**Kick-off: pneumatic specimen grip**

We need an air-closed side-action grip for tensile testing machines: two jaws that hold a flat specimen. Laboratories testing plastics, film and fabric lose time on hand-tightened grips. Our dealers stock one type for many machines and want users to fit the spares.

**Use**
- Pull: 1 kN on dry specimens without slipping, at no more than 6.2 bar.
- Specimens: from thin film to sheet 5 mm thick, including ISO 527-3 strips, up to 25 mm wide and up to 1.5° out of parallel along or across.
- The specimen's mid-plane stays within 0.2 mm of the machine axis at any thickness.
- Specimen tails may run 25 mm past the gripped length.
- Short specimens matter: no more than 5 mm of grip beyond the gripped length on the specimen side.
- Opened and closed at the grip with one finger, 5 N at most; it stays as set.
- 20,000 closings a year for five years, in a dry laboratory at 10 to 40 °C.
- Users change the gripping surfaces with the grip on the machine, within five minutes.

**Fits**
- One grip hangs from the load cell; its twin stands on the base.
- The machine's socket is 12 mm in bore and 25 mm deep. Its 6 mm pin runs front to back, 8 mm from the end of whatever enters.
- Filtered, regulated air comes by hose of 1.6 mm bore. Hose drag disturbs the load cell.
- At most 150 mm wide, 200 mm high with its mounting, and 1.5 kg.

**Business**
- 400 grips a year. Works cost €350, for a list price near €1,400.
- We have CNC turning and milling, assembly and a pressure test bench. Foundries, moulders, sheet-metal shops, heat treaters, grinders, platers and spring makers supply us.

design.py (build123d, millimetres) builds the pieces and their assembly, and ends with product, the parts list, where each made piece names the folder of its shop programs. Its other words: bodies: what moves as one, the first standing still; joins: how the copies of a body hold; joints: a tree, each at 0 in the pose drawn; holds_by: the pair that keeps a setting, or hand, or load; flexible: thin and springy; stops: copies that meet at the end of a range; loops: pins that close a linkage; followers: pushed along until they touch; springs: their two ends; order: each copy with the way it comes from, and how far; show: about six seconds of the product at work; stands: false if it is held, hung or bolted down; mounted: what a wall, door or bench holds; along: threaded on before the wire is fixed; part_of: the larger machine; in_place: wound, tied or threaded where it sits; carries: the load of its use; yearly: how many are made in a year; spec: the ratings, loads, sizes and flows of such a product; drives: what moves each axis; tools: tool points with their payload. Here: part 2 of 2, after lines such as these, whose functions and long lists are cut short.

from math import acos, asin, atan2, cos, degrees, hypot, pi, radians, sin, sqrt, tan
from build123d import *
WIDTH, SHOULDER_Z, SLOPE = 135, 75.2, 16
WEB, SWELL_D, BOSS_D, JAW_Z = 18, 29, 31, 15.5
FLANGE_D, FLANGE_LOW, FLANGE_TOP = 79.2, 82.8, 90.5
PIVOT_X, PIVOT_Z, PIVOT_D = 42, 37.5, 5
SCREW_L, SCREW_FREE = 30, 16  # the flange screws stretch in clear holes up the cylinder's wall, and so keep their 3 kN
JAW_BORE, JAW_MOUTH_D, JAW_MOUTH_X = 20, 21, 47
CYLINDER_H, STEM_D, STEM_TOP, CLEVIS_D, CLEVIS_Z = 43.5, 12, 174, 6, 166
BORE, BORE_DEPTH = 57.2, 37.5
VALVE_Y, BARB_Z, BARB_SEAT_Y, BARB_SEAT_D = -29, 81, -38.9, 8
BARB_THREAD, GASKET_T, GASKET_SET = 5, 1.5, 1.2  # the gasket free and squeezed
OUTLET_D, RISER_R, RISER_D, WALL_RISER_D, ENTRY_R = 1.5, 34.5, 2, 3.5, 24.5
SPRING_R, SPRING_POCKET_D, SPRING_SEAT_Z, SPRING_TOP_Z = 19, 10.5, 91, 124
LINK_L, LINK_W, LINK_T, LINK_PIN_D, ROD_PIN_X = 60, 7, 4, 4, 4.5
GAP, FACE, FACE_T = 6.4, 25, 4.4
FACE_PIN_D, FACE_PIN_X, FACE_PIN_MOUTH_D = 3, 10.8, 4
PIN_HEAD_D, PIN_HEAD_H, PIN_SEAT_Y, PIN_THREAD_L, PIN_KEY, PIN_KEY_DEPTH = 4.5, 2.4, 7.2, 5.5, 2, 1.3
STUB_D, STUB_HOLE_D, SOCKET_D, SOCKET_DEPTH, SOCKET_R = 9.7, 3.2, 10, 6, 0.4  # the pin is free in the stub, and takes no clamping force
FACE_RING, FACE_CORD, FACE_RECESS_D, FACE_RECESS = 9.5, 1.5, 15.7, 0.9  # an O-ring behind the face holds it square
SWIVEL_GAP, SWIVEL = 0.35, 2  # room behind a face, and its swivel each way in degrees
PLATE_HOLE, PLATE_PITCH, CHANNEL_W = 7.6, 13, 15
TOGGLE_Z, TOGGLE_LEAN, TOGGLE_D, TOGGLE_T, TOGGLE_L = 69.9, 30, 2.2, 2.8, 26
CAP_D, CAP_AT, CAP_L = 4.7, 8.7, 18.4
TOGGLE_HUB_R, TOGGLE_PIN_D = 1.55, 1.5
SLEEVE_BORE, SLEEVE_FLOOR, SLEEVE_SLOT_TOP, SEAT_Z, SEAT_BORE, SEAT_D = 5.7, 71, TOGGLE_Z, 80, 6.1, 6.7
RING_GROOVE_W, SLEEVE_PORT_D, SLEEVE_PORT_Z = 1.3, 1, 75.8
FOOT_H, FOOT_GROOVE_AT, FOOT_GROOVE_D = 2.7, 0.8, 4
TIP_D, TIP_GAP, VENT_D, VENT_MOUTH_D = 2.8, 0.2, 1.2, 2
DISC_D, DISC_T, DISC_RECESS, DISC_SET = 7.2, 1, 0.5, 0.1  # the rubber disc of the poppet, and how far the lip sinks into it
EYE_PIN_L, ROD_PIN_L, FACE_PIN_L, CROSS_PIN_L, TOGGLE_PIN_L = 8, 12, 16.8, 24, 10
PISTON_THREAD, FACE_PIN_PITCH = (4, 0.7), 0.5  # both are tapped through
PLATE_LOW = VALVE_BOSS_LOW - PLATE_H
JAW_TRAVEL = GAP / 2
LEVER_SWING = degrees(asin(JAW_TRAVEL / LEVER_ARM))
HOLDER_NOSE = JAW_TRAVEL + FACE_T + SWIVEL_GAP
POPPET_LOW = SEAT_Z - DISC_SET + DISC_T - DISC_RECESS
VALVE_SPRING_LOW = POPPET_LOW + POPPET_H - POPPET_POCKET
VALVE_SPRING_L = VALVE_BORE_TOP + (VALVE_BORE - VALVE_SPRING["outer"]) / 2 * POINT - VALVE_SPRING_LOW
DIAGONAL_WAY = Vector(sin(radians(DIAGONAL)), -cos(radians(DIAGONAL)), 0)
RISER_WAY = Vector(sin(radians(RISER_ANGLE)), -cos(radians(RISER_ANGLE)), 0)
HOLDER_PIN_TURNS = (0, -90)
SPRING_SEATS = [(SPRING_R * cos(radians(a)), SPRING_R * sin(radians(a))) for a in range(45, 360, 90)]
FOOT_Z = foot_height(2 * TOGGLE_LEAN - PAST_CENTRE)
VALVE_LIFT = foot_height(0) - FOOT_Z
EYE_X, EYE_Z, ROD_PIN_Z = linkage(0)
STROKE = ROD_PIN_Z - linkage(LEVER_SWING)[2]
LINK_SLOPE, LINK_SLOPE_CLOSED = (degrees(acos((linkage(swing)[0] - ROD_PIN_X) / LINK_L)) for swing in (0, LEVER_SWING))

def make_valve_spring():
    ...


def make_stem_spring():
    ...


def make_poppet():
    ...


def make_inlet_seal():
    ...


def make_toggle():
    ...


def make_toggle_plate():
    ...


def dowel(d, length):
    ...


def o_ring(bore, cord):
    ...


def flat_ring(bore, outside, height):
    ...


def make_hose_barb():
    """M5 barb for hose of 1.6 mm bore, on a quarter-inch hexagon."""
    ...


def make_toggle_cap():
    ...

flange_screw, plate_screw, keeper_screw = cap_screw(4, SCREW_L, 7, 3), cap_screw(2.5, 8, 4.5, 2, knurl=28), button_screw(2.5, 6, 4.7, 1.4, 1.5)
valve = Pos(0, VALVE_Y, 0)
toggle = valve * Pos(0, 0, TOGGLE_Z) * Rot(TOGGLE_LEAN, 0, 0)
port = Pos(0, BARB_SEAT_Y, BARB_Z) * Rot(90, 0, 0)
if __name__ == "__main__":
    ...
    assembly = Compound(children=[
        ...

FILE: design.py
        valve * Pos(0, 0, FOOT_Z + FOOT_GROOVE_AT + RING_GROOVE_W / 2) * o_ring(FOOT_GROOVE_D, 1),  # Exhaust seal-1
        valve * Pos(0, 0, FOOT_Z + FOOT_H) * make_stem_spring(),  # Stem spring-1
        valve * Pos(0, 0, SEAT_Z - DISC_SET) * make_inlet_seal(),  # Inlet seal-1
        valve * Pos(0, 0, POPPET_LOW) * make_poppet(),  # Poppet-1
        valve * Pos(0, 0, VALVE_SPRING_LOW) * make_valve_spring(),  # Valve spring-1
        toggle * make_toggle(),  # Toggle-1
        toggle * Pos(0, 0, -CAP_AT) * make_toggle_cap(),  # Toggle cap-1
        valve * Pos(-TOGGLE_PIN_L / 2, 0, TOGGLE_Z) * Rot(0, 90, 0) * dowel(TOGGLE_PIN_D, TOGGLE_PIN_L),  # Toggle pin-1
        valve * Pos(0, 0, PLATE_LOW) * make_toggle_plate(),  # Toggle plate-1
        *[valve * Pos(x * PLATE_PITCH / 2, 0, PLATE_LOW) * Rot(180, 0, 0) * plate_screw for x in (1, -1)],  # Plate screw
        port * Pos(0, 0, GASKET_SET - GASKET_T) * flat_ring(5, 7, GASKET_T),  # Barb gasket-1
        port * Pos(0, 0, GASKET_SET) * make_hose_barb(),  # Hose barb-1
    ])

UP, DOWN, FRONT, BACK, RIGHT, LEFT = [0, 0, 1], [0, 0, -1], [0, -1, 0], [0, 1, 0], [1, 0, 0], [-1, 0, 0]
HANDLE_WAY = [0, sin(radians(TOGGLE_LEAN)), -cos(radians(TOGGLE_LEAN))]
HANDS = (("right", 1, 1), ("left", 2, -1))
PRESSURE = 6.2  # bar
THRUST = round(PRESSURE / 10 * pi * BORE**2 / 4)  # N, before the springs and the seal's drag
CLAMP = round(THRUST * STROKE / GAP)  # N at each face, mean over the stroke; 1400 open to 1600 closed are left after friction and the springs


def hardened_pin(d, length):
    return {"bought": f"ISO 8734 hardened dowel pin {d} m6 x {length}", "material": "bearing steel 100Cr6", "finish": "steel", "grams": round(pi * d**2 / 4 * length * 0.00785, 2)}


def far_wall_thread(turn):
    """The jaw holder's thread for a face pin that is turned so far about the jaw's axis."""
    inside, outside = (list(Vector(0, -d / 2, FACE_PIN_X - HOLDER_NOSE).rotate(Axis.Z, turn)) for d in (SOCKET_D, JAW_BORE))
    return {"male": False, "d": FACE_PIN_D, "pitch": FACE_PIN_PITCH, "from": inside, "to": outside}


# Supply: air only, up to 6.2 bar, by one hose on the barb; the toggle valve fills or vents the cylinder. There are no cables, boards or sensors.
product = {
    "name": "Pneumatic side-action specimen grip",
    "yearly": 400,
    "pieces": {
        "Frame": {"folder": "frame", "material": "aluminium A356", "finish": "black paint"},
        "Cylinder": {"folder": "cylinder", "material": "aluminium 6061-T6", "finish": "aluminium"},
        "Stem": {"folder": "stem", "material": "stainless steel 303", "finish": "stainless steel"},
        "Piston": {"folder": "piston", "material": "aluminium 6061-T6", "finish": "aluminium"},
        "Piston rod": {"folder": "piston_rod", "material": "stainless steel 303", "finish": "stainless steel"},
        "Rod bush": {"folder": "rod_bush", "material": "phosphor bronze", "finish": "bronze"},
        "Return spring": {"folder": "return_spring", "material": "spring steel", "finish": "steel"},
        "Link": {"folder": "link", "material": "alloy steel 42CrMo4", "finish": "blackened steel"},
        "Lever": {"folder": "lever", "material": "alloy steel 42CrMo4", "finish": "blackened steel"},
        "Jaw holder": {"folder": "jaw_holder", "material": "alloy steel 42CrMo4", "finish": "blackened steel", "threads": [far_wall_thread(turn) for turn in HOLDER_PIN_TURNS]},
        "Keeper": {"folder": "keeper", "material": "stainless steel 304", "finish": "stainless steel"},
        "Jaw face": {"folder": "jaw_face", "material": "alloy steel 42CrMo4", "finish": "blackened steel"},
        "Jaw facing": {"folder": "jaw_facing", "material": "rubber NBR", "finish": "black rubber"},
        "Face pin": {"folder": "face_pin", "material": "alloy steel 42CrMo4", "finish": "blackened steel",
                     "threads": [{"male": True, "d": FACE_PIN_D, "pitch": FACE_PIN_PITCH, "from": [0, 0, -FACE_PIN_L], "to": [0, 0, PIN_THREAD_L - FACE_PIN_L]}]},
        "Valve sleeve": {"folder": "valve_sleeve", "material": "stainless steel 303", "finish": "blackened steel"},
        "Valve stem": {"folder": "valve_stem", "material": "stainless steel 420", "finish": "stainless steel"},
        "Valve spring": {"folder": "valve_spring", "material": "stainless steel 304", "finish": "stainless steel"},
        "Stem spring": {"folder": "stem_spring", "material": "stainless steel 304", "finish": "stainless steel"},
        "Poppet": {"folder": "poppet", "material": "brass C360", "finish": "brass"},
        "Inlet seal": {"folder": "inlet_seal", "material": "rubber NBR", "finish": "black rubber"},
        "Toggle": {"folder": "toggle", "material": "stainless steel 420", "finish": "stainless steel"},
        "Toggle plate": {"folder": "toggle_plate", "material": "stainless steel 420", "finish": "steel"},
        "Flange screw": {"bought": f"ISO4762 M4x{SCREW_L}", "finish": "steel"},
        "Piston screw": {"bought": "ISO4762 M4x8"},
        "Plate screw": {"bought": "ISO4762 M2.5x8", "finish": "zinc steel"},
        "Keeper screw": {"bought": "ISO7380 M2.5x6"},
        "Roof plug screw": {"bought": "ISO4026 M3x3", "finish": "stainless steel"},
        "Valve plug screw": {"bought": "ISO4026 M2.5x2.5", "finish": "blackened steel"},
        "Pivot pin": hardened_pin(PIVOT_D, WEB),
        "Eye pin": hardened_pin(LINK_PIN_D, EYE_PIN_L),
        "Rod pin": hardened_pin(LINK_PIN_D, ROD_PIN_L),
        "Cross pin": {"bought": "ISO2338 4x24"},
        "Flange dowel": {"bought": "ISO2338 3x8"},
        "Toggle pin": hardened_pin(TOGGLE_PIN_D, TOGGLE_PIN_L),
        "Piston seal": {"bought": "ORING 52x3", "material": "rubber NBR"},
        "Joint seal": {"bought": "ORING 4x1", "material": "rubber NBR"},
        "Face ring": {"bought": f"ORING {FACE_RING}x{FACE_CORD}", "material": "rubber NBR"},
        "Exhaust seal": {"bought": "ORING 4x1", "material": "rubber NBR"},
        "Sleeve seal": {"bought": "ORING 7x1", "material": "rubber NBR"},
        "Guide band": {"bought": "PTFE guide tape 3.9 x 1.5, scarf-cut to length", "material": "PTFE", "finish": "white plastic", "grams": 2.2, "flexible": True},
        "Barb gasket": {"bought": "M5 fitting gasket 7 x 5 x 1.5", "material": "rubber NBR", "finish": "black rubber", "grams": 0.04},
        "Hose barb": {"bought": "brass hose barb M5 for 1.6 mm bore hose", "material": "brass", "finish": "brass", "grams": 1.9,
                      "threads": [{"male": True, "d": 5, "pitch": 0.8, "from": [0, 0, 0], "to": [0, 0, -BARB_THREAD]}]},
        "Toggle cap": {"bought": "soft push-on cap 2.2 x 18", "material": "TPE", "finish": "#e0364a plastic", "grams": 0.3},
    },
    "bodies": {
        "frame": ["Frame-1"],
        "piston": ["Piston-1", "Piston rod-1", "Piston screw-1", "Piston seal-1", "Guide band-1", "Rod pin-1", "Rod pin-2"],
        **{f"{hand} link": [f"Link-{n}"] for hand, n, _ in HANDS},
        **{f"{hand} lever": [f"Lever-{n}", f"Eye pin-{n}"] for hand, n, _ in HANDS},
        **{f"{hand} jaw": [f"Jaw holder-{n}", f"Keeper-{n}", f"Keeper screw-{2 * n - 1}", f"Keeper screw-{2 * n}", f"Face pin-{n}"] for hand, n, _ in HANDS},
        **{f"{hand} face": [f"Jaw face-{n}", f"Jaw facing-{n}", f"Face ring-{n}"] for hand, n, _ in HANDS},
        "toggle": ["Toggle-1", "Toggle cap-1"],
        "valve stem": ["Valve stem-1", "Exhaust seal-1"],
        "poppet": ["Poppet-1", "Inlet seal-1"],
    },
    "joins": [
        ["Cross pin-1", "Cylinder-1", "press"], ["Flange dowel-1", "Frame-1", "press"], ["Toggle cap-1", "Toggle-1", "press"],
        ["Roof plug screw-1", "Cylinder-1", "glue"], ["Valve plug screw-1", "Frame-1", "glue"],  # anaerobic thread sealant, which makes both plugs airtight
        ["Rod bush-1", "Frame-1", "glue"], ["Stem-1", "Cylinder-1", "glue"],  # retaining compound in slip fits; the stem is turned to its pin and pinned while this is wet
        ["Inlet seal-1", "Poppet-1", "glue"], *[[f"Jaw facing-{n}", f"Jaw face-{n}", "glue"] for n in (1, 2)],
        # Medium threadlocker, which a key undoes
        ["Piston screw-1", "Piston rod-1", "glue"],
        *[join for n in (1, 2, 3, 4) for join in ([f"Keeper screw-{n}", f"Jaw holder-{(n + 1) // 2}", "glue"], [f"Flange screw-{n}", "Cylinder-1", "glue"])],
        *[[f"{pin}-{n}", host.format(n), "press"] for n in (1, 2) for pin, host in (("Pivot pin", "Frame-1"), ("Eye pin", "Lever-{}"))],
    ],
    "joints": [
        {"name": "piston", "type": "slide", "on": "frame", "moves": "piston", "at": [0, 0, ROD_PIN_Z], "axis": DOWN, "range": [0, STROKE]},
        *[{"name": f"{hand} link", "type": "hinge", "on": "piston", "moves": f"{hand} link", "at": [s * ROD_PIN_X, 0, ROD_PIN_Z], "axis": [0, -s, 0], "range": [0, LINK_SLOPE - LINK_SLOPE_CLOSED]} for hand, _, s in HANDS],
        *[{"name": f"{hand} lever", "type": "hinge", "on": "frame", "moves": f"{hand} lever", "at": [s * PIVOT_X, 0, PIVOT_Z], "axis": [0, s, 0], "range": [0, LEVER_SWING]} for hand, _, s in HANDS],
        *[{"name": f"{hand} jaw", "type": "slide", "on": "frame", "moves": f"{hand} jaw", "at": [s * HOLDER_NOSE, 0, JAW_Z], "axis": [-s, 0, 0], "range": [0, JAW_TRAVEL]} for hand, _, s in HANDS],
        *[{"name": f"{hand} face", "type": "hinge", "on": f"{hand} jaw", "moves": f"{hand} face", "at": [s * FACE_PIN_X, 0, JAW_Z], "axis": axis, "range": [-SWIVEL, SWIVEL], "holds_by": "load"} for (hand, _, s), axis in zip(HANDS, (BACK, UP))],
        {"name": "toggle", "type": "hinge", "on": "frame", "moves": "toggle", "at": [0, VALVE_Y, TOGGLE_Z], "axis": LEFT, "range": [0, 2 * TOGGLE_LEAN], "holds_by": ["Valve stem-1", "Toggle-1"]},
        {"name": "valve", "type": "slide", "on": "frame", "moves": "valve stem", "at": [0, VALVE_Y, FOOT_Z], "axis": UP, "range": [0, VALVE_LIFT]},
        {"name": "poppet", "type": "slide", "on": "frame", "moves": "poppet", "at": [0, VALVE_Y, POPPET_LOW], "axis": UP, "range": [0, VALVE_LIFT - TIP_GAP]},
    ],
    "loops": [
        *[{"between": [f"{hand} link", f"{hand} lever"], "at": [s * EYE_X, 0, EYE_Z], "axis": BACK} for hand, _, s in HANDS],
        *[{"between": [f"{hand} jaw", f"{hand} lever"], "type": "slot", "along": UP, "at": [s * PIVOT_X, 0, JAW_Z], "axis": BACK} for hand, _, s in HANDS],
    ],
    "followers": [
        {"joint": "valve", "between": ["Valve stem-1", "Toggle-1"], "toward": -1},
        {"joint": "poppet", "between": ["Inlet seal-1", "Valve stem-1"], "toward": -1},
    ],
    # The faces meet 1.7 mm of stroke before the rod would bottom in its bore, which takes up play and flex
    "stops": [
        {"joint": "piston", "at": 0, "between": ["Piston-1", "Cylinder-1"]},
        {"joint": "piston", "at": STROKE, "between": ["Jaw facing-1", "Jaw facing-2"]},
        {"joint": "poppet", "at": 0, "between": ["Inlet seal-1", "Valve sleeve-1"]},
        *[{"joint": "toggle", "at": at, "between": ["Toggle-1", "Valve sleeve-1"]} for at in (0, 2 * TOGGLE_LEAN)],
        *[{"joint": f"{hand} face", "at": at, "between": [f"Jaw face-{n}", f"Jaw holder-{n}"]} for hand, n, _ in HANDS for at in (-SWIVEL, SWIVEL)],
    ],
    "springs": [
        *[{"copy": f"Return spring-{n}", "from": ["frame", [x, y, SPRING_SEAT_Z]], "to": ["piston", [x, y, SPRING_TOP_Z]]} for n, (x, y) in enumerate(SPRING_SEATS, 1)],
        {"copy": "Stem spring-1", "from": ["valve stem", [0, VALVE_Y, FOOT_Z + FOOT_H]], "to": ["poppet", [0, VALVE_Y, SEAT_Z - DISC_SET]]},
        {"copy": "Valve spring-1", "from": ["poppet", [0, VALVE_Y, VALVE_SPRING_LOW]], "to": ["frame", [0, VALVE_Y, VALVE_SPRING_LOW + VALVE_SPRING_L]]},
    ],
    "drives": [{"joint": "piston", "by": ["Cylinder-1", "Piston-1"], "rated": THRUST, "peak": THRUST, "speed": 30, "brake": False}],
    # Rated 1 kN: the rubber facings grip a dry specimen with a friction of 0.5 or more, and so hold 1400 N at the least clamping force
    "tools": [{"on": "Jaw face-1", "at": [JAW_TRAVEL, 0, JAW_Z], "payload_kg": 102}],
    "order": [
        {"put": ["Frame-1"]},
        {"put": ["Rod bush-1"], "from": UP, "travel": 30},
        # The linkage is joined with the frame on its back and no spring in it, so that rod and links stay where they are put, and the rod's pins drop in
        {"put": ["Piston rod-1"], "from": UP, "travel": 25},
        *[step for hand, n, s in HANDS for step in (
            {"put": [f"Jaw holder-{n}"], "from": [s, 0, 0], "travel": 50},
            {"group": f"{hand} knee", "steps": [
                {"put": [f"Lever-{n}"]},
                {"put": [f"Link-{n}"], "from": UP, "travel": 12},
                {"put": [f"Eye pin-{n}"], "from": [0, -s, 0], "travel": 10}]},
            {"put": [f"@{hand} knee"], "from": [s * cos(radians(LINK_SLOPE)), 0, -sin(radians(LINK_SLOPE))], "travel": 80},
            {"put": [f"Pivot pin-{n}"], "from": BACK, "travel": 20},
            {"put": [f"Rod pin-{n}"], "from": FRONT, "travel": 20},
            {"put": [f"Keeper-{n}"], "from": [s, 0, 0], "travel": 12},
            {"put": [f"Keeper screw-{2 * n - 1}", f"Keeper screw-{2 * n}"], "from": [s, 0, 0], "travel": 14},
            {"group": f"{hand} face", "steps": [
                {"put": [f"Jaw face-{n}"]},
                {"put": [f"Jaw facing-{n}"], "from": [-s, 0, 0], "travel": 3},
                {"put": [f"Face ring-{n}"], "in_place": "opened"}]},
            {"put": [f"@{hand} face"], "path": [[-s * (SOCKET_DEPTH + 0.2), 0, 0], [0, 0, -BOSS_D]]},
            {"put": [f"Face pin-{n}"], "from": BACK if s > 0 else DOWN, "travel": 26})],
        {"put": [f"Return spring-{n}" for n in (1, 2, 3, 4)], "from": UP, "travel": 6},
        {"group": "piston", "steps": [
            {"put": ["Piston-1"]},
            {"put": ["Guide band-1"], "in_place": "opened"},
            {"put": ["Piston seal-1"], "in_place": "opened"}]},
        # With a 6 mm gauge between the faces the rod stands at its height; one hand pushes the piston home with 150 N, and the other drives its screw
        {"put": ["@piston"], "from": UP, "travel": 32},
        {"put": ["Piston screw-1"], "from": FRONT, "travel": 22},
        {"put": ["Flange dowel-1", "Joint seal-1"], "from": UP, "travel": 6},
        {"group": "cylinder", "steps": [
            {"put": ["Cylinder-1"]},
            {"put": ["Stem-1"], "from": UP, "travel": 15},
            {"put": ["Cross pin-1"], "from": RIGHT, "travel": 27},
            {"put": ["Roof plug screw-1"], "from": list(RISER_WAY), "travel": 5}]},
        {"put": ["@cylinder"], "from": UP, "travel": 40},
        {"put": [f"Flange screw-{n}" for n in (1, 2, 3, 4)], "from": DOWN, "travel": 18},
        {"group": "valve stem", "steps": [
            {"put": ["Valve stem-1"]},
            {"put": ["Exhaust seal-1"], "in_place": "opened"},
            {"put": ["Stem spring-1"], "from": UP, "travel": 6}]},
        {"group": "poppet", "steps": [
            {"put": ["Poppet-1"]},
            {"put": ["Inlet seal-1"], "from": DOWN, "travel": 3},
            {"put": ["Valve spring-1"], "from": UP, "travel": 4}]},
        {"group": "valve", "steps": [
            {"put": ["Valve sleeve-1"]},
            {"put": ["Sleeve seal-1", "Sleeve seal-2"], "in_place": "opened"},
            {"put": ["Toggle-1"], "from": HANDLE_WAY, "travel": 8},
            {"put": ["Toggle pin-1"], "from": RIGHT, "travel": 12},
            {"put": ["Toggle plate-1"], "from": HANDLE_WAY, "travel": 30},
            {"put": ["Toggle cap-1"], "from": HANDLE_WAY, "travel": 20},
            {"put": ["@valve stem"], "from": UP, "travel": 10}]},
        # The grip stands on its stem, and the poppet is dropped into the bore ahead of the cartridge
        {"put": ["@poppet"], "path": [[0, 0, -19], [0, -30, 0]]},
        {"put": ["@valve"], "path": [[0, 0, -12], [0, -30, 0]]},
        {"put": ["Plate screw-1", "Plate screw-2"], "from": DOWN, "travel": 10},
        {"put": ["Valve plug screw-1"], "from": list(DIAGONAL_WAY), "travel": 6},
        {"put": ["Barb gasket-1"], "from": FRONT, "travel": 3},
        {"put": ["Hose barb-1"], "from": FRONT, "travel": 6},
    ],
    "show": [
        {"move": {"right face": SWIVEL, "left face": -SWIVEL}, "seconds": 0.5},
        {"move": {"right face": 0, "left face": 0}, "seconds": 0.5},
        {"move": {"toggle": 2 * TOGGLE_LEAN}, "seconds": 0.8},
        {"move": {"piston": STROKE}, "seconds": 1.2},
        {"move": {"piston": STROKE}, "seconds": 1},
        {"move": {"toggle": 0}, "seconds": 0.8},
        {"move": {"piston": 0}, "seconds": 1.2},
    ],
    "carries": [{"on": ["Jaw face-1", "Jaw face-2"], "newtons": 1000}],
    "stands": False,
    "mounted": ["Stem-1"],
    "part_of": "tensile testing machine",
    "spec": {
        "size": [WIDTH, None, STEM_TOP],
        "grams": 1250,
        "work": [{"drive": "piston", "by": "fluid", "out": "right jaw", "travel": JAW_TRAVEL, "newtons": 1200, "rated": THRUST}],
        "loads": [{"in": "Cylinder-1", "bar": PRESSURE}, *[{"on": f"Jaw face-{n}", "newtons": CLAMP, "way": [s, 0, 0], "at": [s * JAW_TRAVEL, 0, JAW_Z]} for _, n, s in HANDS]],
        "flows": [{"of": "air", "bar": PRESSURE, "in": [0, BARB_SEAT_Y - 10, BARB_Z], "out": list(RISER_WAY * ENTRY_R + (0, 0, FLANGE_TOP + BORE_DEPTH + 1)),
                   "open": {"toggle": 2 * TOGGLE_LEAN}, "shut": {"toggle": 0}, "bore": 1}],
    },
}
